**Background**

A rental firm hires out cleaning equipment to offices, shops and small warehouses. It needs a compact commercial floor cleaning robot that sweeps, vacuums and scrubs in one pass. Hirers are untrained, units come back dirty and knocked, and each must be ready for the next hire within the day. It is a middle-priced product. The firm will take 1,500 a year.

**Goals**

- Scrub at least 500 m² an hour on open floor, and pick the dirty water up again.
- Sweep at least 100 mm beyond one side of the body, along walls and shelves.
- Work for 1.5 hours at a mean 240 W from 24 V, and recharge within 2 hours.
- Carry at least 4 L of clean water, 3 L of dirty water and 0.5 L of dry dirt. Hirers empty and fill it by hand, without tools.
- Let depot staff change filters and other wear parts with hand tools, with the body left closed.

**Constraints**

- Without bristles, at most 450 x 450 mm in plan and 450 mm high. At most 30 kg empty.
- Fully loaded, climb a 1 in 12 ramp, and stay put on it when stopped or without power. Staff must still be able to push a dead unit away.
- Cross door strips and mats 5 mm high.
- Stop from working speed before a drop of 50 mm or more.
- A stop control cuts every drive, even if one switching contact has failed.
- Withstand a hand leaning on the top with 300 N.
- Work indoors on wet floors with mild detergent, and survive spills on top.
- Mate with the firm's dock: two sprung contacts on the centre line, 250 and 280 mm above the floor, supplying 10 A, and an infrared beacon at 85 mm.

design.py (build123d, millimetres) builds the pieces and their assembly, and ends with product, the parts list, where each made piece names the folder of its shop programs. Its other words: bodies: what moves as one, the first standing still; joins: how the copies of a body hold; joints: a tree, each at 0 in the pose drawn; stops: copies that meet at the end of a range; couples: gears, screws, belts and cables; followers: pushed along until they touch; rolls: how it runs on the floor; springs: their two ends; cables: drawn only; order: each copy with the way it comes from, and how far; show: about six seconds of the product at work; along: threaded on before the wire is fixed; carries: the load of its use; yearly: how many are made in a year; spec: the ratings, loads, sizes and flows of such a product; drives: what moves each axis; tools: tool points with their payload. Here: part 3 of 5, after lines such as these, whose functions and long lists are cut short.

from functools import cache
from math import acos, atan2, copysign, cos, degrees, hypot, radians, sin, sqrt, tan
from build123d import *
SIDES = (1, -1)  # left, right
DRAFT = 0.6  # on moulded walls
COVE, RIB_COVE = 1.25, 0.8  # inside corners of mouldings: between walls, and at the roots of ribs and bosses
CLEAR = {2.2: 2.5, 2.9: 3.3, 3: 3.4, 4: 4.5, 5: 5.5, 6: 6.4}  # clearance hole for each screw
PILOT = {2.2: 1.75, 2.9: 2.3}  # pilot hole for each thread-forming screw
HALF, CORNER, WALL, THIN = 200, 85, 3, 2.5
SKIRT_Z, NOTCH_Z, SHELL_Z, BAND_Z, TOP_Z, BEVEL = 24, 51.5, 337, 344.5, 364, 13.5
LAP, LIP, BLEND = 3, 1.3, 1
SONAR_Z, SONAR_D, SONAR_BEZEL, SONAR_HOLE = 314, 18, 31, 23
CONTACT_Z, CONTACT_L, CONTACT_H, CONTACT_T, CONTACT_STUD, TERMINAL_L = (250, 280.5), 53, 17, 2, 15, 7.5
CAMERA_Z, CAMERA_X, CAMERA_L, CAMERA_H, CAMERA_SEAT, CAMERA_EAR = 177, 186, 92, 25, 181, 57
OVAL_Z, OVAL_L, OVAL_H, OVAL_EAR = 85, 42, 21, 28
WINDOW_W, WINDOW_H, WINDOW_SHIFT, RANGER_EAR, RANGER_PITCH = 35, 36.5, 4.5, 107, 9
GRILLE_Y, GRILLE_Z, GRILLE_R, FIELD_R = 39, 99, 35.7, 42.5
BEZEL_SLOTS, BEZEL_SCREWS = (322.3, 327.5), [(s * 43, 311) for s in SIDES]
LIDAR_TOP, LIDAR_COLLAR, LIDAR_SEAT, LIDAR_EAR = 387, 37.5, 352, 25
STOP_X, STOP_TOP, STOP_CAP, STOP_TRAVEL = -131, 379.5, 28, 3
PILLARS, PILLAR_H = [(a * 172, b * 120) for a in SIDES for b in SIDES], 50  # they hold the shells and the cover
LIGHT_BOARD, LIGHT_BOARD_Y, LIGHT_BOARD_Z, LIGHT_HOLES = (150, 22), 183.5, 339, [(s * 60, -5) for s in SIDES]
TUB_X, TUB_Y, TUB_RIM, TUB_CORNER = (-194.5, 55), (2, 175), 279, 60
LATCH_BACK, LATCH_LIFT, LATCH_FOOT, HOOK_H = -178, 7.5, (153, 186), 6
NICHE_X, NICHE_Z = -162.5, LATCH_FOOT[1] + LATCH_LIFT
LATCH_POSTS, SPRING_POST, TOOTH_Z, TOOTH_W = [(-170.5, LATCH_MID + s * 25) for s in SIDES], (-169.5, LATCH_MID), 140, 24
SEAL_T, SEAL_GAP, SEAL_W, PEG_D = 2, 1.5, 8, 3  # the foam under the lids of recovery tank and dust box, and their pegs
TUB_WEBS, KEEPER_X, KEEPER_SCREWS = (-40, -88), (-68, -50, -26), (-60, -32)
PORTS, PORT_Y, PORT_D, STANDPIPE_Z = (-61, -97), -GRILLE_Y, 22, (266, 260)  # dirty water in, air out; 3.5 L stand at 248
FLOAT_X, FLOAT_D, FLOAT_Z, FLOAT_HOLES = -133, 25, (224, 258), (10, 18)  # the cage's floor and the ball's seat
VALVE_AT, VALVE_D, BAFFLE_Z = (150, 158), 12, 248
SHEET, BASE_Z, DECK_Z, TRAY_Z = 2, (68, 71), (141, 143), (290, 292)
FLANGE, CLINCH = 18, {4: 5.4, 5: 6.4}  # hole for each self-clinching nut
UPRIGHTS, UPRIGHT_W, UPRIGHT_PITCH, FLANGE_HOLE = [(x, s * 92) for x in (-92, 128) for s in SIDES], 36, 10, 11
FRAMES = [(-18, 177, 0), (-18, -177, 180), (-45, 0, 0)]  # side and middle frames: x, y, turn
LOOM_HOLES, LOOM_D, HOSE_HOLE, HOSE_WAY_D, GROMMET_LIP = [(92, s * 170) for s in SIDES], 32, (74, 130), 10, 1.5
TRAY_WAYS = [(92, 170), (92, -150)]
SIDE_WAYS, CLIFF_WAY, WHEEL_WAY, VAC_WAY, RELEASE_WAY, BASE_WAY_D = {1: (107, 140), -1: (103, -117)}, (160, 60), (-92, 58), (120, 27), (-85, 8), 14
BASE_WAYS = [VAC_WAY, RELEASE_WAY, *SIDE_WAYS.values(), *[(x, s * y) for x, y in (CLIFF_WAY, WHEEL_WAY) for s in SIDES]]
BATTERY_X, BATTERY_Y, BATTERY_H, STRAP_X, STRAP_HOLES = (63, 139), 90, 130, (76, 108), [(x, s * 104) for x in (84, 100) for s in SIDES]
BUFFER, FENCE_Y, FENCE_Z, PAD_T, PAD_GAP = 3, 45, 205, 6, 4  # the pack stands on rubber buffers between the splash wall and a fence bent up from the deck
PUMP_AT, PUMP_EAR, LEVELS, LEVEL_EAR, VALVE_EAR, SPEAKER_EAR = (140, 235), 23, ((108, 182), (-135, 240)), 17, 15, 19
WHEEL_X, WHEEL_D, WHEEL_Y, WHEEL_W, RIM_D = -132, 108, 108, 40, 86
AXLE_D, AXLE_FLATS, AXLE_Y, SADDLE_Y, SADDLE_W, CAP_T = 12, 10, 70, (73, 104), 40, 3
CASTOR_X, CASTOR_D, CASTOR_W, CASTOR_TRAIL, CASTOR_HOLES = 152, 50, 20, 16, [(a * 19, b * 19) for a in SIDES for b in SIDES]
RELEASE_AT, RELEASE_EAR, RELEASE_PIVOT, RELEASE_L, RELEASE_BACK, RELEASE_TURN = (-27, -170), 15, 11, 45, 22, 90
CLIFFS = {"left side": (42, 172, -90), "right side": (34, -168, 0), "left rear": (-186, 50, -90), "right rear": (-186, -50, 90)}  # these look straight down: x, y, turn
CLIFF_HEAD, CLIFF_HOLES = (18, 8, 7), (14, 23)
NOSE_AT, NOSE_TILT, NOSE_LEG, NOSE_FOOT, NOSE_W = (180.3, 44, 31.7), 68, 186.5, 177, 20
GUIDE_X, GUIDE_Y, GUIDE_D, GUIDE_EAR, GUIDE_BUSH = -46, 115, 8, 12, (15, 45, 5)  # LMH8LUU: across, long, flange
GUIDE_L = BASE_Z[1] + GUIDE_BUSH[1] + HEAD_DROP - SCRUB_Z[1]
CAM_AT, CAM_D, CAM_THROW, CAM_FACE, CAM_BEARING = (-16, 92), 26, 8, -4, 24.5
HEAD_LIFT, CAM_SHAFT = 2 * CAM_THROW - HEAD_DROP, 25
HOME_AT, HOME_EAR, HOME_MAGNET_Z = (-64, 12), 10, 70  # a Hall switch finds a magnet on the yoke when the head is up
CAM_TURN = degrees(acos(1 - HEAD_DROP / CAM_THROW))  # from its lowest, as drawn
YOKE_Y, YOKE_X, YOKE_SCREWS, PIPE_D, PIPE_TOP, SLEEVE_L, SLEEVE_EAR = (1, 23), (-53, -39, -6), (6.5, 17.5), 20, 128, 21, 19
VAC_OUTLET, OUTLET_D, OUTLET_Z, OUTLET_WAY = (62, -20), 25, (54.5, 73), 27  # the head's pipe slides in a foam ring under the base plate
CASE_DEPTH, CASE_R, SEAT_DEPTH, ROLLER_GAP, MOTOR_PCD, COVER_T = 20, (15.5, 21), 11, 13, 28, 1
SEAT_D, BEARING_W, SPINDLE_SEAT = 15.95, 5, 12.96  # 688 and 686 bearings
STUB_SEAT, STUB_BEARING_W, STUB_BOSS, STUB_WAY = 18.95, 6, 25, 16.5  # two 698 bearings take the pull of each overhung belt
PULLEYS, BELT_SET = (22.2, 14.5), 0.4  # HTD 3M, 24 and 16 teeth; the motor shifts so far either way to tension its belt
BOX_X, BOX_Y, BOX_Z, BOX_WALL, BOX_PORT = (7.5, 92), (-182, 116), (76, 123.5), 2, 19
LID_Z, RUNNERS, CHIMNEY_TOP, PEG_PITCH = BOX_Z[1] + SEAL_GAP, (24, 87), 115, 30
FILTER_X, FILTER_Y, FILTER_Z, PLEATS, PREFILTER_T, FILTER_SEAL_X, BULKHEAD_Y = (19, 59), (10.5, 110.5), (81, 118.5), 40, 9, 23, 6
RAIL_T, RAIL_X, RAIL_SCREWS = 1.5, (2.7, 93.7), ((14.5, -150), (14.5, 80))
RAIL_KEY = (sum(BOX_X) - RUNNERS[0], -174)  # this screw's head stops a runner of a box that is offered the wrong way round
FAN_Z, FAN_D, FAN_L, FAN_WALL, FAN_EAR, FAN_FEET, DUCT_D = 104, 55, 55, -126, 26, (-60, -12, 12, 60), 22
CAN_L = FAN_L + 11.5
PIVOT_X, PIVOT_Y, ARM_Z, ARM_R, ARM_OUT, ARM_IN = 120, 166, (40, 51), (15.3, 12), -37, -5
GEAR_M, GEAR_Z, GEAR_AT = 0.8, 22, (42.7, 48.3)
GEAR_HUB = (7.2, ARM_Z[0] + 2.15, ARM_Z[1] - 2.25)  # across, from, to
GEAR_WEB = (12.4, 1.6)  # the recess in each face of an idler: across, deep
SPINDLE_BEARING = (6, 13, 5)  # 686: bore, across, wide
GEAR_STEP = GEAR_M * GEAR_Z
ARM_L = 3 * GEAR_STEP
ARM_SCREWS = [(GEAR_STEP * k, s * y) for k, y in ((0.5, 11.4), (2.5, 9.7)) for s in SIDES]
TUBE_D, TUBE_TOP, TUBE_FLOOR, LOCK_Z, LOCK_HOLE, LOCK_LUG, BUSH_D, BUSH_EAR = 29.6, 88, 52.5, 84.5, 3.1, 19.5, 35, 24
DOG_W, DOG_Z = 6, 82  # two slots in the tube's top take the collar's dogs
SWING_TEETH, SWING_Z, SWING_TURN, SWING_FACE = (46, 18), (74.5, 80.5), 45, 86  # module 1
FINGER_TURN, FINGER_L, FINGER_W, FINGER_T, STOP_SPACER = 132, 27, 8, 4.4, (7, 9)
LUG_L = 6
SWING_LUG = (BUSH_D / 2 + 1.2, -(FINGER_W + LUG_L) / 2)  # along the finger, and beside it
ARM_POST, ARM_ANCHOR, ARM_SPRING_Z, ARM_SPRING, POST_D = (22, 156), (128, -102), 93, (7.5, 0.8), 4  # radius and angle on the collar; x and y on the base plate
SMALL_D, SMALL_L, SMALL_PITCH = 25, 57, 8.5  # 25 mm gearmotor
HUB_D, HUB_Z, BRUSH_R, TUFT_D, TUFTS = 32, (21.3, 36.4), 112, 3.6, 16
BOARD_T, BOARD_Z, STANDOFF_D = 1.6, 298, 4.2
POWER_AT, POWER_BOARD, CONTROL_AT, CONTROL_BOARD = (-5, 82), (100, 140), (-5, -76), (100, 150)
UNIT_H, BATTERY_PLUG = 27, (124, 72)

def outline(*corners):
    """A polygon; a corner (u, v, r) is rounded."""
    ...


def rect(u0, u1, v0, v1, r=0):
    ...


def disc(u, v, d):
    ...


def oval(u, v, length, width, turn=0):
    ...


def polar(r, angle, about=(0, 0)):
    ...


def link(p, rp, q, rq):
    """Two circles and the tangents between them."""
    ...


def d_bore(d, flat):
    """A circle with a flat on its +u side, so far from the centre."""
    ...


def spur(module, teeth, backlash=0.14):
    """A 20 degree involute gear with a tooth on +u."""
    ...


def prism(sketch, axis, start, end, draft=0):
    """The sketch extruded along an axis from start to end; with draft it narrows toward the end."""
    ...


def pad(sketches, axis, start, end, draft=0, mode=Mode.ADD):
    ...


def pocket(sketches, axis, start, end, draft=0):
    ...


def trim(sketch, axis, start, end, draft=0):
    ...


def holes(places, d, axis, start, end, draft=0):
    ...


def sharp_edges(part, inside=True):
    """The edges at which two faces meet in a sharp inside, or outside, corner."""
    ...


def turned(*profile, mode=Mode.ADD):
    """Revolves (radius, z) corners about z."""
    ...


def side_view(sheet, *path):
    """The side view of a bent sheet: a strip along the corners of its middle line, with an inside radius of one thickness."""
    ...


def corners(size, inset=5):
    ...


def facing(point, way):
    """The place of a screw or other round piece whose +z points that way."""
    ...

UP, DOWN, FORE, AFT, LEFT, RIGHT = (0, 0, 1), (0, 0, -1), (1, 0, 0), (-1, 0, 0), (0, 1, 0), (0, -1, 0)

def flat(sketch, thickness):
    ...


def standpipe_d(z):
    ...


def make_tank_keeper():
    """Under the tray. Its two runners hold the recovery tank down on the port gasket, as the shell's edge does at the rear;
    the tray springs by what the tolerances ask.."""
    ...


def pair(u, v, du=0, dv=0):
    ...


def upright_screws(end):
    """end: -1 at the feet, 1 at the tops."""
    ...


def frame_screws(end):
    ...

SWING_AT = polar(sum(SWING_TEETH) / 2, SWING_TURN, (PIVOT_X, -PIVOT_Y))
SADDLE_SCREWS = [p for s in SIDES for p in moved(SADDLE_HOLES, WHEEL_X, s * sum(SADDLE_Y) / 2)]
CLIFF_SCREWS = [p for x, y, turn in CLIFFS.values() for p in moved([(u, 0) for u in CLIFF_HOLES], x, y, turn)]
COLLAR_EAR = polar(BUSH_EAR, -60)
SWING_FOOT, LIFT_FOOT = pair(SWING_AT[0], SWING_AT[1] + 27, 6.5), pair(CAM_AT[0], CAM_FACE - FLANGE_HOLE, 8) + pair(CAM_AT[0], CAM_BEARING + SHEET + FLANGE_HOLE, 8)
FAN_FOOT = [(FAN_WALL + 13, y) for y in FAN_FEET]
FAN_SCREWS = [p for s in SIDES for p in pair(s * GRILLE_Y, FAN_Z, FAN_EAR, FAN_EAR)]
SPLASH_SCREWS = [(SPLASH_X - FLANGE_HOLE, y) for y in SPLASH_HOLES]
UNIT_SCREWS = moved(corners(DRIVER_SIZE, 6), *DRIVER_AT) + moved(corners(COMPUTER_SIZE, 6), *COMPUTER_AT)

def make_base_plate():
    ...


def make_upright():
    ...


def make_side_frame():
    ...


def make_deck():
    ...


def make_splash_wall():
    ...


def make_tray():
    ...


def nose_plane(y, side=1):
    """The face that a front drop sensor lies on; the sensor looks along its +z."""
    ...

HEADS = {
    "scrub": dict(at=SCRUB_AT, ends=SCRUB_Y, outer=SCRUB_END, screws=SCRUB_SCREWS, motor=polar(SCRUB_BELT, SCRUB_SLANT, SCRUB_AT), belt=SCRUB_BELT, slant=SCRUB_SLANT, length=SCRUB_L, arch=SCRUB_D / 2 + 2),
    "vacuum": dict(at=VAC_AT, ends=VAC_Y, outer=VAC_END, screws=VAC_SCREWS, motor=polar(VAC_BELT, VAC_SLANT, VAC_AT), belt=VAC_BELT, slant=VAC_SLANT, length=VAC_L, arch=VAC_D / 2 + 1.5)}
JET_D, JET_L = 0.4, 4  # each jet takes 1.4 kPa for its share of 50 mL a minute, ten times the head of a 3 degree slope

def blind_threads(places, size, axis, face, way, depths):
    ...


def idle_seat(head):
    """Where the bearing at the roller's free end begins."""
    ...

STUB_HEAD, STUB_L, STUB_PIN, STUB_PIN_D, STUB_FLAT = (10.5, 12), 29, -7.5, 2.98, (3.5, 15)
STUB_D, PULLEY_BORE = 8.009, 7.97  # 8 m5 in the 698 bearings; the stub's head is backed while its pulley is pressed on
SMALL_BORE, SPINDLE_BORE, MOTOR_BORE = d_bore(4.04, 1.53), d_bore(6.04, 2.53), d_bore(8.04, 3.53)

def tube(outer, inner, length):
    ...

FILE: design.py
def make_filter_seal():
    """A foam frame round the element, squeezed against floor, bulkhead, wall and lid."""
    (y0, y1), (z0, z1), (a, b), step = FILTER_Y, FILTER_Z, (BULKHEAD_Y + SEAL_W / 2, BOX_Y[1] - SEAL_W), LID_Z - SEAL_T
    frame = outline((y0 - 4.7, z0 - 4.5), (y1 + 4.7, z0 - 4.5), (y1 + 5.1, step), (b, step), (b, LID_Z + 1.5), (a, LID_Z + 1.5), (a, step), (y0 - 5.1, step))
    return flat((frame - rect(y0, y1, z0, z1)).face(), SEAL_W)


def make_dust_rail():
    floor, x0, x1 = BASE_Z[1] + RAIL_T / 2, RAIL_X[0] + RAIL_T / 2, RAIL_X[1] - RAIL_T / 2
    stop = BOX_Y[1] - 0.35 + RAIL_T / 2
    with BuildPart() as part:
        lip = LID_Z + THIN + 0.25 + RAIL_T / 2  # the lips hold lid and box down on the gasket
        pad(side_view(RAIL_T, (x0 + 10, lip), (x0, lip), (x0, floor), (x1, floor), (x1, lip), (x1 - 10, lip)), "y", BOX_Y[0], stop - 3)
        pad(side_view(RAIL_T, (stop - 4, floor), (stop, floor), (stop, floor + 18)), "x", x0 + 24, x1 - 24)
        holes([VAC_OUTLET], OUTLET_WAY, "z", BASE_Z[1], BASE_Z[1] + RAIL_T)
        holes(RAIL_SCREWS, 3, "z", BASE_Z[1], BASE_Z[1] + RAIL_T)
        holes([RAIL_KEY], CLEAR[3], "z", BASE_Z[1], BASE_Z[1] + RAIL_T)
        holes(CLIFF_SCREWS[2:4], CLEAR[4], "z", BASE_Z[1], BASE_Z[1] + RAIL_T)  # room for screws' tips
        holes([(GRILLE_Y, FAN_Z)], DUCT_D + 0.1, "x", RAIL_X[0], RAIL_X[0] + RAIL_T)
    return part.part


def make_box_gasket():
    return tube(38, OUTLET_WAY, 5)


def make_dry_duct():
    return tube(DUCT_D, DUCT_D - 3, RAIL_X[0] + RAIL_T - FAN_WALL - SHEET)


def make_fan_bracket():
    x, foot = FAN_WALL + SHEET / 2, BASE_Z[1] + SHEET / 2
    with BuildPart() as part:
        pad(side_view(SHEET, (x + FLANGE + 1, foot), (x, foot), (x, FAN_Z + 34)), "y", -73, 73)
        holes(FAN_FOOT, CLEAR[4], "z", BASE_Z[1], BASE_Z[1] + SHEET)
        pocket([*[disc(s * GRILLE_Y, FAN_Z, DUCT_D + 7) for s in SIDES], *[disc(y, z, 3) for y, z in FAN_SCREWS]], "x", FAN_WALL, FAN_WALL + SHEET)
    return part.part


def make_fan_cradle():
    r, bore = FAN_D / 2, DUCT_D / 2
    with BuildPart() as part:
        turned((bore - 0.45, -12), (bore + 3.4, -12), (bore + 3.5, 0), (r + 2.2, 0), (r + 2, 24), (r - 0.1, 24), (r - 0.3, 4), (bore - 1.5, 4), (bore - 1.6, -SHEET), (bore - 0.55, -SHEET))
    return part.part


def make_fan_can():
    ears = pair(0, 0, FAN_EAR, FAN_EAR)
    with BuildPart() as part:
        pad(disc(0, 0, FAN_D + 8.4), "z", 0, CAN_L, DRAFT)
        pad(link(ears[0], 4.5, ears[1], 4.5), "z", 0, THIN)
        holes([(0, 0)], FAN_D + 4.2, "z", 0, FAN_L + 4, DRAFT)
        holes([(0, 0)], FAN_D - 7, "z", FAN_L + 4, FAN_L + 6)
        holes([(0, 0)], FAN_D + 1, "z", CAN_L, FAN_L + 6, 5)
        fillet(sharp_edges(part).filter_by(GeomType.CIRCLE), RIB_COVE)
        holes(ears, CLEAR[3], "z", 0, THIN)
    return part.part


def make_fan_seal():
    """Foam from the can to the grille, so that the exhaust leaves the body. The fan's lead lies in its slit."""
    return flat((disc(0, 0, FAN_D + 15) - [disc(0, 0, FAN_D), rect(0, FAN_D, -1.6, 1.6)]).face(), 6)


# ---- Side brushes. An arm is drawn about its pivot, with the brush along +x.

def arm_plan(inset=0):
    return link((0, 0), ARM_R[0] - inset, (ARM_L, 0), ARM_R[1] - inset)


def tube_d(z):
    """The pivot tube tapers, and its bush and gear with it."""
    return TUBE_D - 2 * (z - ARM_Z[1]) * tan(radians(0.52))


def make_brush_arm(drilled=True):
    rim, top = ARM_Z[0] + 2, ARM_Z[1]
    ceiling, mouth, gutter = top - 2, SMALL_D / 2 + 0.45, TUBE_FLOOR - 0.9
    bore = mouth - (TUBE_TOP - gutter) * tan(radians(0.52))
    with BuildPart() as part:
        turned((0, rim), (2 * ARM_L, rim), (2 * ARM_L, top), (TUBE_D / 2, top, RIB_COVE), (tube_d(top + 2) / 2, top + 2), (0, top + 2))  # the root of the pivot tube
        trim(arm_plan(), "z", rim, top + 2, 1)
        add(prism(arm_plan(1.8), "z", rim, ceiling, 1) - [prism(link((x, y), 2.4, (x, 1.4 * y), 4), "z", ceiling, rim, 1) for x, y in ARM_SCREWS], mode=Mode.SUBTRACT)
        fillet(sharp_edges(part), RIB_COVE)
        holes(ARM_SCREWS, PILOT[2.2], "z", rim, ceiling - 0.5, 0.55)
        pad([disc(k * GEAR_STEP, 0, 4.1) for k in (1, 2)], "z", ceiling, ARM_Z[0] + 0.2, 0.55)  # the idlers' pins, which also dowel the lid
        pad([disc(k * GEAR_STEP, 0, GEAR_HUB[0]) for k in (1, 2)], "z", ceiling, GEAR_AT[1] + 0.15, 10)  # their shoulders keep the idlers' rims off the ceiling
        pad(disc(0, 0, tube_d(top + 2)), "z", top + 2, TUBE_TOP, 0.52)
        turned((0, TUBE_TOP), (mouth, TUBE_TOP), (bore, gutter, RIB_COVE), (bore - 1.3, gutter, RIB_COVE), (bore - 1.9, TUBE_FLOOR), (0, TUBE_FLOOR), mode=Mode.SUBTRACT)  # a gutter rounds the motor's seat
        pocket(rect(-DOG_W / 2 - 0.1, DOG_W / 2 + 0.1, -TUBE_D, TUBE_D), "z", TUBE_TOP, DOG_Z, DRAFT)
        holes([(0, 0)], 7.2, "z", TUBE_FLOOR, ceiling, 1)
        holes([(ARM_L, 0)], SPINDLE_BEARING[0] + 0.15, "z", ceiling, top)  # it backs the spindle's end in a blow
        with Locations(*[Plane((0, s * SMALL_PITCH, ceiling), z_dir=DOWN) for s in SIDES]):
            CounterSinkHole(CLEAR[3] / 2, 3.4, TUBE_FLOOR - ceiling, 90)
        if drilled:
            holes([(0, LOCK_Z)], LOCK_HOLE, "x", 10, TUBE_D)
    return part.part


def make_arm_lid(bored=True):
    low, top = ARM_Z[0], ARM_Z[0] + 2
    with BuildPart() as part:
        pad(arm_plan(), "z", top, low)
        pad(disc(ARM_L, 0, SPINDLE_BEARING[1] + 3.6), "z", low, low - 2.9)
        holes([(ARM_L, 0)], SPINDLE_SEAT if bored else SPINDLE_SEAT - 0.5, "z", top, SPINDLE_Z[1])  # 686 bearing
        holes([(ARM_L, 0)], SPINDLE_SEAT + 0.5, "z", top, top - 1, 30)
        holes([(ARM_L, 0)], SPINDLE_BEARING[1] - 2, "z", top, low - 3)
        holes([(k * GEAR_STEP, 0) for k in (1, 2)], 4.1, "z", top, low)
        holes(ARM_SCREWS, CLEAR[2.2], "z", top, low)
    return part.part


def train_gear(bore, cored, hub=GEAR_HUB):
    with BuildPart() as part:
        pad(spur(GEAR_M, GEAR_Z), "z", GEAR_AT[0] + hub[1] - GEAR_HUB[1], GEAR_AT[1])
        if cored:
            for face, way in zip(GEAR_AT, SIDES):
                holes([(0, 0)], GEAR_WEB[0], "z", face, face + way * GEAR_WEB[1], 2)
        pad(disc(0, 0, hub[0]), "z", *hub[1:])
        pocket(bore, "z", *ARM_Z)
    return part.part


def make_keyed_gear():
    return train_gear(SMALL_BORE, False)


def make_idler_gear():
    return train_gear(disc(0, 0, 4.3), True, (*GEAR_HUB[:2], GEAR_AT[1]))


SPINDLE_Z, SPINDLE_FLATS, SPINDLE_TAP = (26, 38, 50.8), ((2.8, 36.6), (2.5, 43.2)), (7.5, 9.5)  # foot, shoulder, top
SPINDLE_D, SPINDLE_NECK = SPINDLE_BEARING[0] - 0.03, 8  # bonded in its bearing; a blow of 350 N on the hub bends it with 200 MPa
SPINDLE_PROFILE = [(SPINDLE_D / 2 - 0.3, SPINDLE_Z[2]), (SPINDLE_D / 2, SPINDLE_Z[2] - 0.3), (SPINDLE_D / 2, SPINDLE_Z[1]), (SPINDLE_NECK / 2, SPINDLE_Z[1]),
                   (SPINDLE_NECK / 2, SPINDLE_Z[0] + 0.3), (SPINDLE_NECK / 2 - 0.3, SPINDLE_Z[0])]


def make_spindle_gear():
    """It sits on the step of the spindle's flat, clear of the bearing."""
    return train_gear(SPINDLE_BORE, False, (9.2, SPINDLE_FLATS[1][1], GEAR_HUB[2]))


def make_brush_spindle():
    low, _, top = SPINDLE_Z
    with BuildPart() as part:
        turned((0, top), *SPINDLE_PROFILE, (0, low))
        pocket(rect(SPINDLE_FLATS[0][0], 5, -5, 5), "z", low, SPINDLE_FLATS[0][1])
        pocket(rect(SPINDLE_FLATS[1][0], 5, -5, 5), "z", SPINDLE_FLATS[1][1], top)
        blind_threads([(0, 0)], 3, "z", low, 1, SPINDLE_TAP)
    return part.part


def make_brush_hub():
    low, top = HUB_Z
    seat = SPINDLE_Z[0]
    with BuildPart() as part:
        pad(disc(0, 0, HUB_D + 0.2), "z", low, top, DRAFT)
        fillet(part.edges().group_by(Axis.Z)[-1], 0.8)
        holes([(0, 0)], HUB_D - 4.4, "z", low, top - 2.2, DRAFT)
        pad(disc(0, 0, SPINDLE_NECK + 4.8), "z", top - 2.2, seat - 2, DRAFT)
        pad([rect(-1, 1, s * 5.5, s * (HUB_D / 2 - 1.8)) for s in SIDES], "z", top - 2.2, seat - 3.6, DRAFT)  # they drive the brush's disc
        pocket(d_bore(SPINDLE_NECK + 0.3, SPINDLE_FLATS[0][0] + 0.15), "z", top, seat, 0.55)
        holes([(0, 0)], CLEAR[3], "z", seat, seat - 2)
    return part.part


def make_pivot_bush():
    low, under, top = ARM_Z[1] + 0.3, BASE_Z[0], BASE_Z[1]
    with BuildPart() as part:
        pad([link((0, 0), BUSH_D / 2 + 2, (s * BUSH_EAR, 0), 5.5) for s in SIDES], "z", under, under - WALL)
        pad(disc(0, 0, BUSH_D - 0.2), "z", under, top, 1)
        pad(disc(0, 0, BUSH_D), "z", under, low, DRAFT)
        holes([(0, 0)], tube_d(low) + 0.3, "z", low, top, 0.52)
        holes([(0, 0)], tube_d(low) + 1.3, "z", low, low + 1, 45)  # it clears the tube's root
        holes(pair(0, 0, BUSH_EAR), CLEAR[4], "z", under, under - WALL)
    return part.part

def tube_hub(low, root, drilled):
    """A hub on the pivot tube. Two dogs carry the torque; a set screw in the tube's wall carries the arm's weight."""
    pad(disc(0, 0, BUSH_D - 0.6), "z", root, TUBE_TOP, DRAFT)
    pad(rect(TUBE_D / 2, LOCK_LUG, -3.6, 3.6), "z", root, TUBE_TOP, DRAFT)
    holes([(0, 0)], tube_d(low) + 0.15, "z", low, TUBE_TOP, 0.52)
    pad([rect(0.1 - DOG_W / 2, DOG_W / 2 - 0.1, s * (SMALL_D / 2 + 0.4), s * (TUBE_D / 2 + 0.6)) for s in SIDES], "z", TUBE_TOP, DOG_Z + 0.2, DRAFT)
    if drilled:
        holes([(0, LOCK_Z)], 3, "x", 10, LOCK_LUG)


def make_swing_gear():
    """It runs loose on the tube, under the collar.."""
    low = BASE_Z[1] + 0.05
    with BuildPart() as part:
        pad(Rot(0, 0, SWING_TURN - ARM_OUT) * spur(1, SWING_TEETH[0]), "z", *SWING_Z)
        pad(disc(0, 0, BUSH_D - 0.6), "z", SWING_Z[0], low, 1)
        pocket((disc(0, 0, BUSH_D + 4.4) - disc(0, 0, BUSH_D - 0.6)).face(), "z", SWING_Z[0], SWING_Z[1] - THIN)
        pad(Rot(0, 0, FINGER_TURN) * Pos(*SWING_LUG) * rect(-1.4, 1.4, -LUG_L / 2, LUG_L / 2), "z", SWING_Z[1], SWING_Z[1] + 3)
        holes([(0, 0)], tube_d(low) + 0.25, "z", low, SWING_Z[1], 0.52)
    return part.part


COLLAR_Z = SWING_Z[1] + 0.05


def make_swing_collar(drilled=True):
    post = polar(*ARM_POST)
    with BuildPart() as part:
        pad(Rot(0, 0, FINGER_TURN) * oval(FINGER_L / 2, 0, FINGER_L + FINGER_W, FINGER_W), "z", COLLAR_Z, COLLAR_Z + FINGER_T, DRAFT)
        pad([disc(*post, 6.6), Rot(0, 0, ARM_POST[1]) * rect(TUBE_D / 2, ARM_POST[0], -1.2, 1.2)], "z", COLLAR_Z, TUBE_TOP, DRAFT)
        tube_hub(COLLAR_Z, COLLAR_Z, drilled)
        holes([post], 3 if drilled else 2, "z", COLLAR_Z, TUBE_TOP)
    return part.part


def make_arm_collar(drilled=True):  # holds the left arm still
    low = BASE_Z[1]
    with BuildPart() as part:
        pad(link((0, 0), 20, COLLAR_EAR, 6), "z", low, low + WALL)
        tube_hub(low, low + WALL, drilled)
        holes([COLLAR_EAR], CLEAR[4], "z", low, low + WALL)
    return part.part


PINION_Z = (BASE_Z[1] + 1, SWING_Z[1] + 1.5)  # the base plate keeps it on its shaft


def make_swing_pinion():
    with BuildPart() as part:
        pad(spur(1, SWING_TEETH[1]), "z", *PINION_Z)
        pocket(SMALL_BORE, "z", *PINION_Z)
    return part.part


def make_swing_bracket():
    (x, y), foot, top, r = SWING_AT, BASE_Z[1] + SHEET / 2, SWING_FACE - SHEET / 2, SMALL_D / 2
    with BuildPart() as part:
        pad(side_view(SHEET, (y, top), (y + 16, top), (y + 16, foot), (y + 33, foot)), "x", x - r, x + r)
        pad(disc(x, y, SMALL_D), "z", SWING_FACE - SHEET, SWING_FACE)
        pocket([disc(x, y, 7.2), *[disc(u, v, CLEAR[3]) for u, v in pair(x, y, SMALL_PITCH)]], "z", SWING_FACE - SHEET, SWING_FACE)
        holes(SWING_FOOT, CLEAR[4], "z", BASE_Z[1], BASE_Z[1] + SHEET)
    return part.part


# ---- Boards

def board(size, places, d=3.2):
    with BuildPart() as part:
        pad(rect(-size[0] / 2, size[0] / 2, -size[1] / 2, size[1] / 2, 2), "z", 0, BOARD_T)
        holes(places, d, "z", 0, BOARD_T)
    return part.part


def make_power_board():
    return board(POWER_BOARD, corners(POWER_BOARD))


def make_control_board():
    return board(CONTROL_BOARD, corners(CONTROL_BOARD))


def make_light_board():
    return board(LIGHT_BOARD, LIGHT_HOLES)


# ---- Bought parts

def round_part(*profile):
    with BuildPart() as part:
        turned(*profile)
    return part.part


@cache
def screw(kind, d, length):
    """Button head (ISO 7380), countersunk (ISO 10642), socket cap (ISO 4762), set screw (ISO 4026) or pan head for plastics."""
    r = d / 2
    head = {"button": [(0.95 * d, 0), (0.95 * d, 0.08 * d), (0.86 * d, 0.22 * d), (0.39 * d, 0.55 * d)], "cap": [(0.75 * d + 0.5, 0), (0.75 * d + 0.5, 0.9 * d), (0.77 * d, d)],
            "pan": [(0.95 * d, 0), (0.95 * d, 0.48 * d), (0.63 * d, 0.83 * d)], "sunk": [(1.12 * d, 0)], "set": [(r, 0)]}[kind]
    tip = [(0.1 * d, -length), (r, 0.8 * d - length)] if kind == "pan" else [(0.38 * d, -length), (r, 0.12 * d - length)]
    neck = [] if kind == "set" else [(r, -0.62 * d if kind == "sunk" else 0)]
    top = head[-1][1]
    with BuildPart() as part:
        turned((0, -length), *tip, *neck, *head, (0, top))
        with BuildSketch(Plane.XY.offset(top)):
            RegularPolygon(0.26 * d if kind == "set" else 0.33 * d, 6)
        extrude(amount=-0.36 * d, mode=Mode.SUBTRACT)
    return part.part


def hexagon(across, bore, length):
    with BuildPart() as part:
        with BuildSketch():
            RegularPolygon(across / 2, 6, major_radius=False)
            Circle(bore / 2, mode=Mode.SUBTRACT)
        extrude(amount=length)
    return part.part


def make_pillar():
    with BuildPart() as part:
        add(hexagon(8, 1, PILLAR_H))
        pad(disc(0, 0, 4), "z", -7, PILLAR_H)
        holes([(0, 0)], 4, "z", PILLAR_H, PILLAR_H - 10)
    return part.part


def grommet(hole, sheet):
    """The sheet's underside is at z = 0."""
    r, lip, bore = hole / 2, GROMMET_LIP, hole / 2 - 1.8
    return round_part((bore, -lip), (r + 0.5, -lip), (r + lip, 0), (r, 0), (r, sheet), (r + lip, sheet), (r + lip, sheet + lip, 1), (bore, sheet + lip))


def clinch_nut(d, across):
    return round_part((d / 2, -0.9), (CLINCH[d] / 2, -0.9), (CLINCH[d] / 2, 0), (across / 2, 0), (across / 2, 2), (d / 2, 2))


def make_ring_terminal():
    with BuildPart() as part:
        pad(link((0, 0), 4, (TERMINAL_L, 0), 2), "z", 0, 0.8)
        pad(disc(TERMINAL_L, 0, 3.9), "z", 0, 6)
        holes([(0, 0)], 4.3, "z", 0, 0.8)
    return part.part


def make_guide_post():
    r = GUIDE_D / 2 - 0.01
    return round_part((0, -11), (2.4, -11), (3, -10.4), (3, 0), (r - 0.3, 0), (r, 0.5), (r, GUIDE_L), (6.5, GUIDE_L), (6.5, GUIDE_L + 4), (2, GUIDE_L + 4), (2, GUIDE_L + 1), (0, GUIDE_L + 1))


def make_guide_bush():
    d, length, flange = GUIDE_BUSH
    with BuildPart() as part:
        add(unit([((disc(0, 0, 32) & rect(-10.5, 10.5, -20, 20)).face(), 0, flange), (disc(0, 0, d), 0, length)], pair(0, 0, 0, GUIDE_EAR), ear=flange))
        holes([(0, 0)], GUIDE_D + 0.03, "z", 0, length)
    return part.part


def make_jet():
    return round_part((JET_D / 2, -JET_L), (1.2, -JET_L), (1.5, 0.3 - JET_L), (1.5, 0), (0.75, 0), (0.75, -0.8), (JET_D / 2, -0.8))


def spring_post(d, stud, height):
    """A threaded post with an eye for a spring's hook, 2.5 under its top."""
    with BuildPart() as part:
        add(hexagon(d + 2.5, 1, 1.2))
        pad(disc(0, 0, d), "z", -stud, 0)
        pad(disc(0, 0, POST_D), "z", 0, height)
        holes([(0, height - 2.5)], 1.6, "y", -POST_D, POST_D)
    return part.part


def make_hub_stator():
    with BuildPart() as part:
        turned((0, AXLE_Y - WHEEL_Y), (AXLE_D / 2, AXLE_Y - WHEEL_Y), (AXLE_D / 2, 1), (12, 1), (12, 6), (35, 6), (35, 21), (12, 21), (12, 32), (0, 32))
        pocket([rect(-AXLE_D, AXLE_D, s * AXLE_FLATS / 2, s * AXLE_D) for s in SIDES], "z", AXLE_Y - WHEEL_Y, SADDLE_Y[1] - WHEEL_Y)
    return part.part


def make_hub_brake():
    return round_part((12, 21), (33, 21), (33, 32), (12, 32))


def make_hub_rotor():
    r, w = RIM_D / 2, WHEEL_W
    with BuildPart() as part:
        turned((12.05, 0), (31, 0), (32, 2), (r - 3, 2), (r - 3, 0), (r, 0), (r, w), (34, w), (32, w - 3), (12, w - 3), (10, w - 1), (0, w - 1), (0, 32.5), (35.5, 32.5), (35.5, 5.5), (12.05, 5.5))
        pocket([disc(*polar(38.5, 60 * k + 10), 5.6) for k in range(6)], "z", w, w - 2)  # the cover's screws
        pad([disc(*polar(38.5, 60 * k + 10), 4.4) for k in range(6)], "z", w - 2, w - 0.3)
    return part.part


def make_tyre():
    return round_part((RIM_D / 2, 0), (WHEEL_D / 2, 0, 3), (WHEEL_D / 2, WHEEL_W, 3), (RIM_D / 2, WHEEL_W))


def make_castor_plate():
    top = BASE_Z[0]
    with BuildPart() as part:
        pad(rect(-25, 25, -25, 25, 5), "z", top, top - WALL)
        turned((0, top - WALL), (17, top - WALL), (17, 60), (6, 60), (6, 55), (9, 55), (9, 53), (0, 53))
        holes(CASTOR_HOLES, CLEAR[4], "z", top, top - WALL)
    return part.part


def make_castor_fork():
    axle, w = (-CASTOR_TRAIL, CASTOR_D / 2), CASTOR_W / 2 + 0.3
    with BuildPart() as part:
        add(Pos(0, 0, 55.05) * tube(36, 12.1, 4.9))
        for s in SIDES:
            pad(outline((-13, 57), (12, 57), (axle[0] + 7, axle[1] - 7, 6), (axle[0] - 8, axle[1] - 7, 6)), "y", s * w, s * (w + 2))
        pad(disc(*axle, 6), "y", -w - 3.5, w + 3.5)
    return part.part


def make_castor_wheel():
    r, w = CASTOR_D / 2, CASTOR_W / 2
    return round_part((3.04, -w), (r, -w, 3), (r, w, 3), (3.04, w))


def gearmotor_case(d, length, pilot, shaft, places):
    """Its face is at z = 0, its shaft toward +z."""
    with BuildPart() as part:
        box = -0.38 * length
        turned((0, -length), (0.4 * d, -length), (0.4 * d, 5 - length), (d / 2 - 0.3, 5 - length), (d / 2 - 0.3, box), (d / 2, box), (d / 2, 0), (pilot / 2, 0), (pilot / 2, 2), (0, 2))
        holes([(0, 0)], shaft + 0.08, "z", 2, -12.05)
        holes(places, 3, "z", 0, -6)
    return part.part


def gearmotor_shaft(d, length):
    with BuildPart() as part:
        turned((0, -12), (d / 2, -12), (d / 2, length - 0.4), (d / 2 - 0.4, length), (0, length))
        pocket(rect(d / 2 - 0.5, d, -d, d), "z", 2.2, length)
    return part.part


SMALL_HOLES, LARGE_HOLES = pair(0, 0, SMALL_PITCH), [polar(MOTOR_PCD / 2, 45 + 90 * k) for k in range(4)]


def pulley(d, nose, flange, bore):
    """Its z = 0 lies on the face of the head's profile. Without flanges the belt slides on from the end. Pulleys and belts are drawn without their teeth"""
    r = d / 2
    with BuildPart() as part:
        rim = [(r + flange, 6), (r + flange, 7), (r, 7), (r, 17), (r + flange, 17), (r + flange, 18)] if flange else [(r, 6), (r, 17.2), (r - 0.8, 18)]
        turned((0, nose), (5.25, nose), (5.25, 6), *rim, (0, 18))
        pocket(bore, "z", 0, 18)
        holes([(0, 0)], PULLEY_BORE, "z", 0, STUB_FLAT[1] - SEAT_DEPTH + 0.2)
    return part.part


def belt(head):
    run = lambda t: link((0, 0), PULLEYS[0] / 2 + t, (head["belt"], 0), PULLEYS[1] / 2 + t)
    return flat((run(1.2) - run(0)).face(), 9)


def roller(d, length, core, rows, pitch, twist, gaps=()):
    """Rows of tufts on a core; twist gives their angle along it. The drive socket is at z = 0, the idle pin at the far end."""
    reach = sqrt((d / 2) ** 2 - 1.5 ** 2)
    places = [(5 + pitch * (k + (row % 2) / 2), 360 * row / rows) for row in range(rows) for k in range(int((length - 8) / pitch))]
    with BuildPart() as part:
        turned((0, 11), (5.6, 11), (5.6, 0), (core / 2, 0), (core / 2, length), (5.25, length), (5.25, length + 3), (3.99, length + 3), (3.99, length + 8.5), (3.5, length + 9), (0, length + 9))
        add([Solid.make_cylinder(1.5, reach - core / 2 + 1, Plane((*polar(core / 2 - 1, a + twist(z)), z), z_dir=(*polar(1, a + twist(z)), 0)))
             for z, a in places if all(abs(z - g) > 3.4 for g in gaps)])
        pocket(rect(-9.3, 9.3, -1.6, 1.6), "z", 0, 8)
    return part.part


def make_bristles():
    """Two rows of tufts on a disc. The tips of the lower row rest on the floor."""
    top = SPINDLE_Z[0] - 2
    with BuildPart() as part:
        pad(disc(0, 0, 26), "z", top, top - 4)
        for row, tip in enumerate((TUFT_D / 2, TUFT_D / 2 + 2.2)):
            for a in (360 * (k + row / 2) / TUFTS for k in range(TUFTS)):
                root, end = Vector(*polar(10.5, a), top - 4.2), Vector(*polar(BRUSH_R, a), tip)
                add(Solid.make_cylinder(TUFT_D / 2 - 0.1 * row, (end - root).length, Plane(root, z_dir=end - root)))
        holes([(0, 0)], CLEAR[3], "z", top, top - 4)
        pocket([rect(-1.05, 1.05, s * 4.2, s * 14) for s in SIDES], "z", top, top - 1.8)
    return part.part


def make_fan_body():
    r = FAN_D / 2
    with BuildPart() as part:
        turned((10, 0), (r, 0), (r, FAN_L), (r - 3, FAN_L), (r - 3, 2), (10, 2))
        turned((2.05, 20), (13, 20), (13, FAN_L), (0, FAN_L), (0, 32.05), (2.05, 32.05))
        pad([Rot(0, 0, 90 * k) * rect(12, r - 2, -1, 1) for k in range(4)], "z", 22, FAN_L - 5)
    return part.part


def make_impeller():
    with BuildPart() as part:
        turned((0, 8), (3, 8), (19, 17), (19, 19.9), (2, 19.9), (2, 32), (0, 32))
        pad([Rot(0, 0, 360 * k / 7) * rect(9, 18.5, 2, 3) for k in range(7)], "z", 4, 18)
    return part.part


def make_wet_elbow():
    with BuildPart() as part:
        with BuildLine(Plane.XZ) as path:
            FilletPolyline((FAN_WALL + SHEET, FAN_Z), (PORTS[1], FAN_Z), (PORTS[1], DECK_Z[0] - 8), radius=15)
        with BuildSketch(Plane(path.line @ 0, z_dir=path.line % 0)):
            Circle(DUCT_D / 2)
            Circle(DUCT_D / 2 - 2, mode=Mode.SUBTRACT)
        sweep()
        pad((disc(PORTS[1], 0, DUCT_D + 1) - disc(PORTS[1], 0, DUCT_D - 1)).face(), "z", DECK_Z[0] - SLEEVE_L + 2, DECK_Z[0] - 9)  # sealing cuff
    return part.part


def make_filter():
    """Its pleats are drawn as slits"""
    (y0, y1), (z0, z1) = FILTER_Y, FILTER_Z
    pitch = (y1 - y0 - 6) / PLEATS
    with BuildPart() as part:
        pad(rect(y0, y1, z0, z1), "x", *FILTER_X)
        pocket([rect(y - 0.7, y + 0.7, z0 + 2, z1 - 2) for y in (y0 + 3 + pitch * (k + 0.5) for k in range(PLEATS))], "x", *FILTER_X)
    return part.part


def make_pre_filter():
    """It fills the filter's bay, and lifts out for washing."""
    return flat(rect(FILTER_Y[0] - 3, FILTER_Y[1] + 3, BOX_Z[0] + BOX_WALL, LID_Z - SEAL_T, 1.5), PREFILTER_T)


CAGE_R = FLOAT_D / 2 + 2.5
FLOAT_REST, FLOAT_SHUT = (z + s * sqrt(FLOAT_D ** 2 - d ** 2) / 2 for z, d, s in zip(FLOAT_Z, FLOAT_HOLES, SIDES))


def make_float_cage():
    """A hood caps the air standpipe, and draws through a seat that faces down. The ball floats up and shuts it 10 under that seat."""
    pipe, cage, top, (floor, seat) = (PORTS[1], 0), (FLOAT_X, 0), STANDPIPE_Z[1], FLOAT_Z
    with BuildPart() as part:
        pad(oval((PORTS[1] + FLOAT_X) / 2, 0, PORTS[1] - FLOAT_X + 2 * CAGE_R, 2 * CAGE_R), "z", seat, top + 16)
        pad(disc(*pipe, 2 * CAGE_R), "z", top - 12, seat)
        pad(disc(*cage, 2 * CAGE_R), "z", floor - 2, seat)
        pocket(oval((PORTS[1] + FLOAT_X) / 2, 0, PORTS[1] - FLOAT_X + 2 * CAGE_R - 4, 2 * CAGE_R - 4), "z", top + 1.5, top + 14)
        holes([pipe], standpipe_d(top - 12) - 0.06, "z", top - 12, top, DRAFT)
        holes([pipe], PORT_D - 2, "z", top, top + 2)
        holes([cage], FLOAT_D + 1.4, "z", floor, seat)
        for d, z in zip(FLOAT_HOLES, (floor - 2, seat)):
            holes([cage], d, "z", z, z + 4)
        pocket([Pos(*cage) * Rot(0, 0, turn) * rect(-CAGE_R - 1, CAGE_R + 1, -7, 7) for turn in (45, 135)], "z", floor + 4, seat - 4)
    return part.part


def make_mist_filter():
    """A sock, shut below, over the float's cage: all the air passes through its wall."""
    r, low, top = CAGE_R - 0.2, FLOAT_Z[0] - 2, FLOAT_Z[1]
    return round_part((0, low - 4), (r + 4, low - 4), (r + 4, top), (r, top), (r, low), (0, low))


def unit(blocks, places=(), d=CLEAR[3], ear=WALL):
    """A bought unit from blocks (sketch, z from, z to), with fixing holes in its flange at z = 0."""
    with BuildPart() as part:
        for sketch, low, high in blocks:
            pad(sketch, "z", low, high)
        if places:
            holes(places, d, "z", 0, ear)
    return part.part


def make_battery():
    return unit([(rect(*BATTERY_X, -BATTERY_Y, BATTERY_Y, 4), 0, BATTERY_H), (Pos(*BATTERY_PLUG) * rect(-5, 5, -9, 9, 2), BATTERY_H, BATTERY_H + 8)])


def electronics(size, plugs):
    """A finned case with a row of sockets."""
    x, y = size[0] / 2, size[1] / 2
    with BuildPart() as part:
        add(unit([(rect(-x, x, -y, y, 3), 0, SHEET), (rect(-x, x, 13 - y, y - 13, 2), 0, UNIT_H),
                  ([rect(u - 1, u + 1, 16 - y, y - 16) for u in range(-32, 17, 8)], UNIT_H, UNIT_H + 6)], corners(size, 6), CLEAR[4], SHEET))
        pad([Pos(*p) * rect(-6.5, 6.5, -4.5, 4.5) for p in plugs.values()], "z", UNIT_H, UNIT_H + 3)
        pocket([Pos(*p) * outline((-5.5, -3.5), (4, -3.5), (5.5, -2), (5.5, 3.5), (-5.5, 3.5)) for p in plugs.values()], "z", UNIT_H + 3, UNIT_H)
    return part.part


def make_pump():
    return unit([(oval(0, 0, 2 * PUMP_EAR + 10, 16, 90), 0, WALL), (disc(0, 0, 32), 0, 24), (disc(0, 0, 27), 24, 58), ([rect(u - 2.5, u + 2.5, -25, 0) for u in (-10, 10)], 11.5, 16.5)],
                pair(0, 0, 0, PUMP_EAR))


def make_valve_socket():
    with BuildPart() as part:
        add(unit([(oval(0, 0, 2 * VALVE_EAR + 9, 19.6), 0, WALL), (disc(0, 0, 19), 0, 19), (rect(-2.5, 2.5, 0, 19), 11.5, 16.5)], pair(0, 0, VALVE_EAR)))
        holes([(0, 0)], 15, "z", 0, 8)
        holes([(0, 0)], 12, "z", 8, 17)
    return part.part


def make_valve_seal():
    """A soft funnel. Nothing else touches the probe, which may stand 1.5 off the socket's axis."""
    return round_part((6.3, 0), (7.5, 0), (7.5, 8), (6.7, 8), (6.7, 2.2), (4.6, 6.2), (4.6, 7.6), (3.8, 7.6), (3.8, 5.8))


def make_tank_valve():
    return round_part((2, -14), (6, -14), (6, 0), (8, 0), (8, 1.5), (4, 1.5), (4, 16), (3.2, 17), (2, 17))


def make_feed_elbow():
    with BuildPart() as part:
        turned((1.2, -5.5), (2.5, -5.5), (2.5, 0), (4.5, 0), (4.5, 12), (0, 12), (0, 9), (1.2, 9))
        pad(disc(0, 8, 4.6), "y", 3, 14)
        holes([(0, 7.5)], 2.4, "y", 0, 14)
    return part.part


def make_level_sensor():
    return unit([(oval(0, 0, 2 * LEVEL_EAR + 9, 14, 90), 0, WALL), (disc(0, 0, 21.5), -4.5, 10)], pair(0, 0, 0, LEVEL_EAR))


def make_cliff_sensor():
    """It looks along +z; its tab lies toward +x."""
    length, width, height = CLIFF_HEAD
    return unit([(rect(0, CLIFF_HOLES[1] + 4, -width / 2, width / 2, 2), 0, WALL), (rect(-length / 2, length / 2, -width / 2, width / 2, 1), 0, height),
                 ([disc(s * 4, 0, 5) for s in SIDES], height, height + 1)], [(u, 0) for u in CLIFF_HOLES])


def make_release_base():
    """Two cheeks and a pin carry the lever. It stands against the block that holds cables, latch and switch, and comes down on the sill."""
    z = RELEASE_PIVOT
    with BuildPart() as part:
        add(unit([(rect(-RELEASE_EAR - 5, RELEASE_EAR + 5, -12, RELEASE_BACK, 3), 0, WALL), (rect(-9, 9, -12, RELEASE_BACK), 0, z - 3), (rect(-9, 9, 3, RELEASE_BACK, 1), 0, z + 19),
                  ([rect(s * 5.2, s * 9, -7, 5) for s in SIDES], 0, z + 7)], pair(0, 0, RELEASE_EAR)))
        pocket(disc(0, z, 11), "x", -5.2, 5.2)
        pad(disc(0, z, 4), "x", -9, 9)
    return part.part


def make_release_lever():
    z, end = RELEASE_PIVOT, RELEASE_PIVOT + RELEASE_L
    with BuildPart() as part:
        pad([disc(0, z, 10), rect(-3, 3, z, end - 2)], "x", -5, 5)
        pad(rect(-3, 3, end - 12, end, 2.5), "x", -10, 10)
        holes([(0, z)], 4.1, "x", -5, 5)
    return part.part


def make_home_switch():
    z, reach = HOME_MAGNET_Z + HEAD_LIFT - BASE_Z[1], YOKE_X[1] - SHEET / 2 - 5 - HOME_AT[0]
    return unit([(oval(0, 0, 2 * HOME_EAR + 8, 8, 90), 0, WALL), (rect(-4, 4, -5, 5), 0, z + 4), (rect(0, reach, -5, 5), z - 4, z + 4)], pair(0, 0, 0, HOME_EAR))


def make_ranger():
    """Its ear lies at z = 0, its head looks along -z from behind a corner window."""
    return unit([(rect(-5, 9, -14, 14, 2), 0, WALL), (rect(6.5, 9, -14, 14), 0, 27), (rect(6.5, 53, -14, 14, 2), 17, 27), (disc(39, 0, 16), 15, 17)], pair(0, 0, 0, RANGER_PITCH), CLEAR[2.9])


def make_depth_camera():
    face = CAMERA_SEAT - CAMERA_X - 0.5
    with BuildPart() as part:
        add(unit([(oval(0, 0, 2 * CAMERA_EAR + 10, 12), 0, WALL), (oval(0, 0, CAMERA_L - 0.4, CAMERA_H - 0.4), face, 20)], pair(0, 0, CAMERA_EAR), CLEAR[2.9]))
        chamfer(part.faces().sort_by(Axis.Z)[0].edges(), BLEND)
        pocket(oval(0, 0, 85, 18.5), "z", face, face + 1, 40)  # the front glass lies in a bevelled frame
        glass, lenses = face + 1, [(21, 14.5), (-20, 14.5), (7.8, 8.6)]
        pocket([oval(3.8, 0, 17, 9.6), oval(-9, 0, 11.5, 6.4, 90), disc(36, 5, 3.6)], "z", glass, glass + 0.8, 45)  # windows of projector, flood light and lamp
        for u, d in lenses:
            holes([(u, 0)], d, "z", glass, glass + d / 5, 45)
            pad(disc(u, 0, 0.55 * d), "z", glass + d / 5, glass + d / 8, 45)
        pocket(rect(-2.7, 2.7, -2.7, 2.7), "z", glass + 0.8, glass + 1.6, 45)
        pad(disc(0, 0, 3), "z", glass + 1.6, glass + 1.1, 40)
    return part.part


def make_dock_receiver():
    return unit([(oval(0, 0, 2 * OVAL_EAR + 9, 14), 0, WALL), (rect(-15, 15, -6, 6, 2), -7, 6)], pair(0, 0, OVAL_EAR), CLEAR[2.9])


def make_wall_sensor():
    return unit([(rect(-48, 48, -6, 22, 2), 0, SHEET), (rect(-32, 32, 2, 22, 2), 0, 13)], pair(0, 0, BEZEL_SCREWS[0][0]), CLEAR[2.9], SHEET)


def make_speaker():
    with BuildPart() as part:
        add(unit([(oval(0, 0, 2 * SPEAKER_EAR + 9, 10), 0, WALL), (disc(0, 0, 30), 0, 9), (disc(0, 0, 18), -6, 0)], pair(0, 0, SPEAKER_EAR)))
        turned((0, 5), (5, 5), (13, 9), (0, 9), mode=Mode.SUBTRACT)
    return part.part


def make_lidar():
    top, r = LIDAR_TOP - LIDAR_SEAT, LIDAR_COLLAR / 2
    with BuildPart() as part:
        add(unit([(rect(-19.5, 19.5, -19.5, 19.5, 4), -6, 9), (oval(0, 0, 2 * LIDAR_EAR + 8, 10, 90), -WALL, 0)], pair(0, 0, 0, LIDAR_EAR), CLEAR[2.9], -WALL))
        turned((0, 9), (r, 9), (r, top - 13.5), (r - 1.5, top - 13), (r - 2.6, top, 1), (0, top))
    return part.part


def make_stop_switch():
    return round_part((0, -34), (10, -34), (10, -16), (11, -16), (11, 0), (13, 0), (13, 1.5), (6.05, 1.5), (6.05, -6 - STOP_TRAVEL), (0, -6 - STOP_TRAVEL))


def make_stop_button():
    top, r, neck = STOP_TOP - TOP_Z, STOP_CAP / 2, 1.5 + STOP_TRAVEL
    return round_part((0, -6), (6, -6), (6, neck), (r - 2.6, neck), (r - 2.6, top - 10), (r - 1.6, top - 9.6), (r - 1.6, top - 8.6), (r - 2.2, top - 8.3),
                      (r - 2.2, top - 7.8), (r, top - 7.5), (r, top, 1.5), (0, top))


def make_main_switch():
    with BuildPart() as part:
        add(unit([(rect(-10.5, 10.5, -7.5, 7.5), 0, 2), (rect(-9.5, 9.5, -6.35, 6.35), -11, 0), (rect(-3.9, 3.9, -2.4, 2.4), -17.1, -11)]))
        pad(outline((-8.3, 2), (8.3, 2), (8.3, 5), (-8.3, 3)), "y", -5, 5)
    return part.part


def make_service_socket():
    with BuildPart() as part:
        turned((0, -16), (6, -16), (6, 0), (7.5, 0), (7.5, 2), (0, 2))
        pocket(oval(0, 0, 8.4, 2.6), "z", 2, -4.2)  # USB type C
    return part.part


# ---- Places

def fore(x, y, z):
    return Plane.YZ.offset(x).location * Pos(y, z)


def aft(x, y, z, side=-1):
    return Plane((x, y, z), x_dir=(0, side, 0), z_dir=AFT).location


def starboard(x, y, z):
    return Plane.XZ.offset(-y).location * Pos(x, z)


def on_head(head, centre, y, way=LEFT):
    """On the roller's ("at") or the motor's axis, with +x along the belt."""
    (x, z), (u, v) = head[centre], polar(1, head["slant"])
    return Plane((x, y, z), x_dir=(u, 0, v), z_dir=way).location


def at_z(places, z, way=UP):
    return [facing((x, y, z), way) for x, y in places]


def at_x(places, x, way):
    return [facing((x, y, z), way) for y, z in places]


def at_y(places, y, way):
    return [facing((x, y, z), way) for x, z in places]


SCRUB, VACUUM = HEADS["scrub"], HEADS["vacuum"]
ARM_TURNS = {1: ARM_IN, -1: ARM_OUT}
ARMS = [Pos(PIVOT_X, s * PIVOT_Y) * Rot(0, 0, ARM_TURNS[s]) for s in SIDES]
GEARS = [[arm * Pos(k * GEAR_STEP, 0) * Rot(0, 0, k % 2 * 180 / GEAR_Z) for k in range(4)] for arm in ARMS]
WHEELS = [Plane((WHEEL_X, s * WHEEL_Y, WHEEL_D / 2), x_dir=FORE, z_dir=(0, s, 0)).location for s in SIDES]
FANS = [aft(FAN_WALL, s * GRILLE_Y, FAN_Z, 1) * Rot(0, 0, 90) for s in SIDES]
SONARS = [facing((s * HALF, 0, SONAR_Z), (s, 0, 0)) for s in SIDES]
CLIFF_PLACES = [Pos(x, y, BASE_Z[0]) * Rot(0, 0, turn) * Rot(180, 0, 0) for x, y, turn in CLIFFS.values()] + [nose_plane(s * NOSE_AT[1], s).location for s in SIDES]
LIFT = Plane((CAM_AT[0], CAM_FACE, CAM_AT[1]), x_dir=FORE, z_dir=LEFT).location
SWING = Pos(*SWING_AT, SWING_FACE) * Rot(180, 0, 0)
PINION_TURN = SWING_TURN + 180 + 180 / SWING_TEETH[1]
LATCH_SCREWS = [(x, s * y) for s in SIDES for x, y in LATCH_POSTS]
CONTACT_STUDS = [(s * CONTACT_STUD, z) for z in CONTACT_Z for s in SIDES]
TERMINAL_X = HALF - WALL - 5.5  # between two nuts, so that no plastic lies in the contact
VALVE_X = TUB_X[1] - (TUB_RIM - VALVE_AT[1] - 8) * tan(radians(DRAFT))
SPRING_D, SPRING_WIRE, SPRING_Z = 10, 0.8, LATCH_FOOT[0] + THIN
SPRING_L, LATCH_SPRINGS = NICHE_Z - SPRING_Z, [(SPRING_POST[0], s * SPRING_POST[1]) for s in SIDES]
ARM_HOOKS = [Vector(*p, ARM_SPRING_Z) for p in (polar(ARM_POST[0], ARM_POST[1] + ARM_OUT, (PIVOT_X, -PIVOT_Y)), ARM_ANCHOR)]
ARM_PULL = Plane(ARM_HOOKS[0], z_dir=ARM_HOOKS[1] - ARM_HOOKS[0]).offset(POST_D / 2)
ARM_SPRING_L = round((ARM_HOOKS[1] - ARM_HOOKS[0]).length - POST_D, 2)


def make_latch_spring():
    return tube(SPRING_D, SPRING_D - 2 * SPRING_WIRE, SPRING_L)


def make_arm_spring():
    return tube(ARM_SPRING[0], ARM_SPRING[0] - 2 * ARM_SPRING[1], ARM_SPRING_L)


def copies(part, places):
    return [place * part for place in places]


if __name__ == "__main__":
    m3, m4, pan = screw("button", 3, 6), screw("button", 4, 6), screw("pan", 2.9, 9.5)
    small_case, small_shaft = gearmotor_case(SMALL_D, SMALL_L, 7, 4, SMALL_HOLES), gearmotor_shaft(4, 10)
    nut, rocked = clinch_nut(4, 7.9), LIFT * Rot(0, 0, CAM_TURN)
    large_shaft, washer, magnet = gearmotor_shaft(8, 18), tube(9, 4.3, 0.8), round_part((0, 0), (5, 0), (5, 3), (0, 3))
    roller_seats = [on_head(h, "at", idle_seat(h) - BEARING_W) for h in HEADS.values()]
    stubs = [on_head(h, "at", h["ends"][1] - SEAT_DEPTH) for h in HEADS.values()]
    stub_seats = [p * Pos(0, 0, z) for p in stubs for z in (0, STUB_BEARING_W)]
    motors = [on_head(h, "motor", h["ends"][1]) for h in HEADS.values()]
    foot = round_part((0, -BUFFER), (4.2, -BUFFER), (5, 0), (0, 0))
    assembly = Compound(children=[
        Location() * make_base_plate(),  # Base plate-1

        *copies(clinch_nut(5, 8.7), at_z(SADDLE_SCREWS, BASE_Z[1])),  # Axle nut
        *copies(grommet(BASE_WAY_D, BASE_Z[1] - BASE_Z[0]), at_z(BASE_WAYS, BASE_Z[0])),  # Base grommet
        *copies(grommet(LOOM_D, SHEET), at_z(LOOM_HOLES, DECK_Z[0]) + at_z(TRAY_WAYS, TRAY_Z[0])),  # Loom grommet
        Pos(*HOSE_HOLE, DECK_Z[0]) * grommet(HOSE_WAY_D, SHEET),  # Hose grommet-1
        *copies(make_upright(), [Pos(x, y) * Rot(0, 0, 0 if y > 0 else 180) for x, y in UPRIGHTS]),  # Upright
        *copies(m4, at_z(upright_screws(-1), BASE_Z[1] + SHEET)),  # Upright screw
        *copies(nut, at_z(upright_screws(1), DECK_Z[0] - SHEET, DOWN)),  # Upright nut
        Location() * make_deck(),  # Deck-1
        *copies(nut, at_z(frame_screws(-1) + STRAP_HOLES, DECK_Z[0], DOWN)),  # Deck nut
        *copies(m4, at_z(upright_screws(1), DECK_Z[1])),  # Deck screw
        *copies(make_side_frame(), [Pos(x, y) * Rot(0, 0, turn) for x, y, turn in FRAMES]),  # Side frame
        *copies(m4, at_z(frame_screws(-1), DECK_Z[1] + SHEET)),  # Frame screw
        *copies(nut, at_z(frame_screws(1), TRAY_Z[0] - SHEET, DOWN)),  # Frame nut
        Location() * make_splash_wall(),  # Splash wall-1
        *copies(nut, at_z(SPLASH_SCREWS, DECK_Z[1] + SHEET) + at_z(SPLASH_SCREWS, TRAY_Z[0] - SHEET, DOWN)),  # Splash wall nut
        *copies(m4, at_z(SPLASH_SCREWS, DECK_Z[0], DOWN)),  # Splash wall screw
        Location() * make_tray(),  # Tray-1
        *copies(nut, at_z(PILLARS + UNIT_SCREWS, TRAY_Z[0], DOWN)),  # Tray nut
        Pos(0, PORT_Y) * make_tank_keeper(),  # Tank keeper-1
        *copies(m3, at_z([(x, PORT_Y) for x in KEEPER_SCREWS], TRAY_Z[0] - THIN, DOWN)),  # Keeper screw
        *copies(m4, at_z(frame_screws(1) + SPLASH_SCREWS, TRAY_Z[1])),  # Tray screw
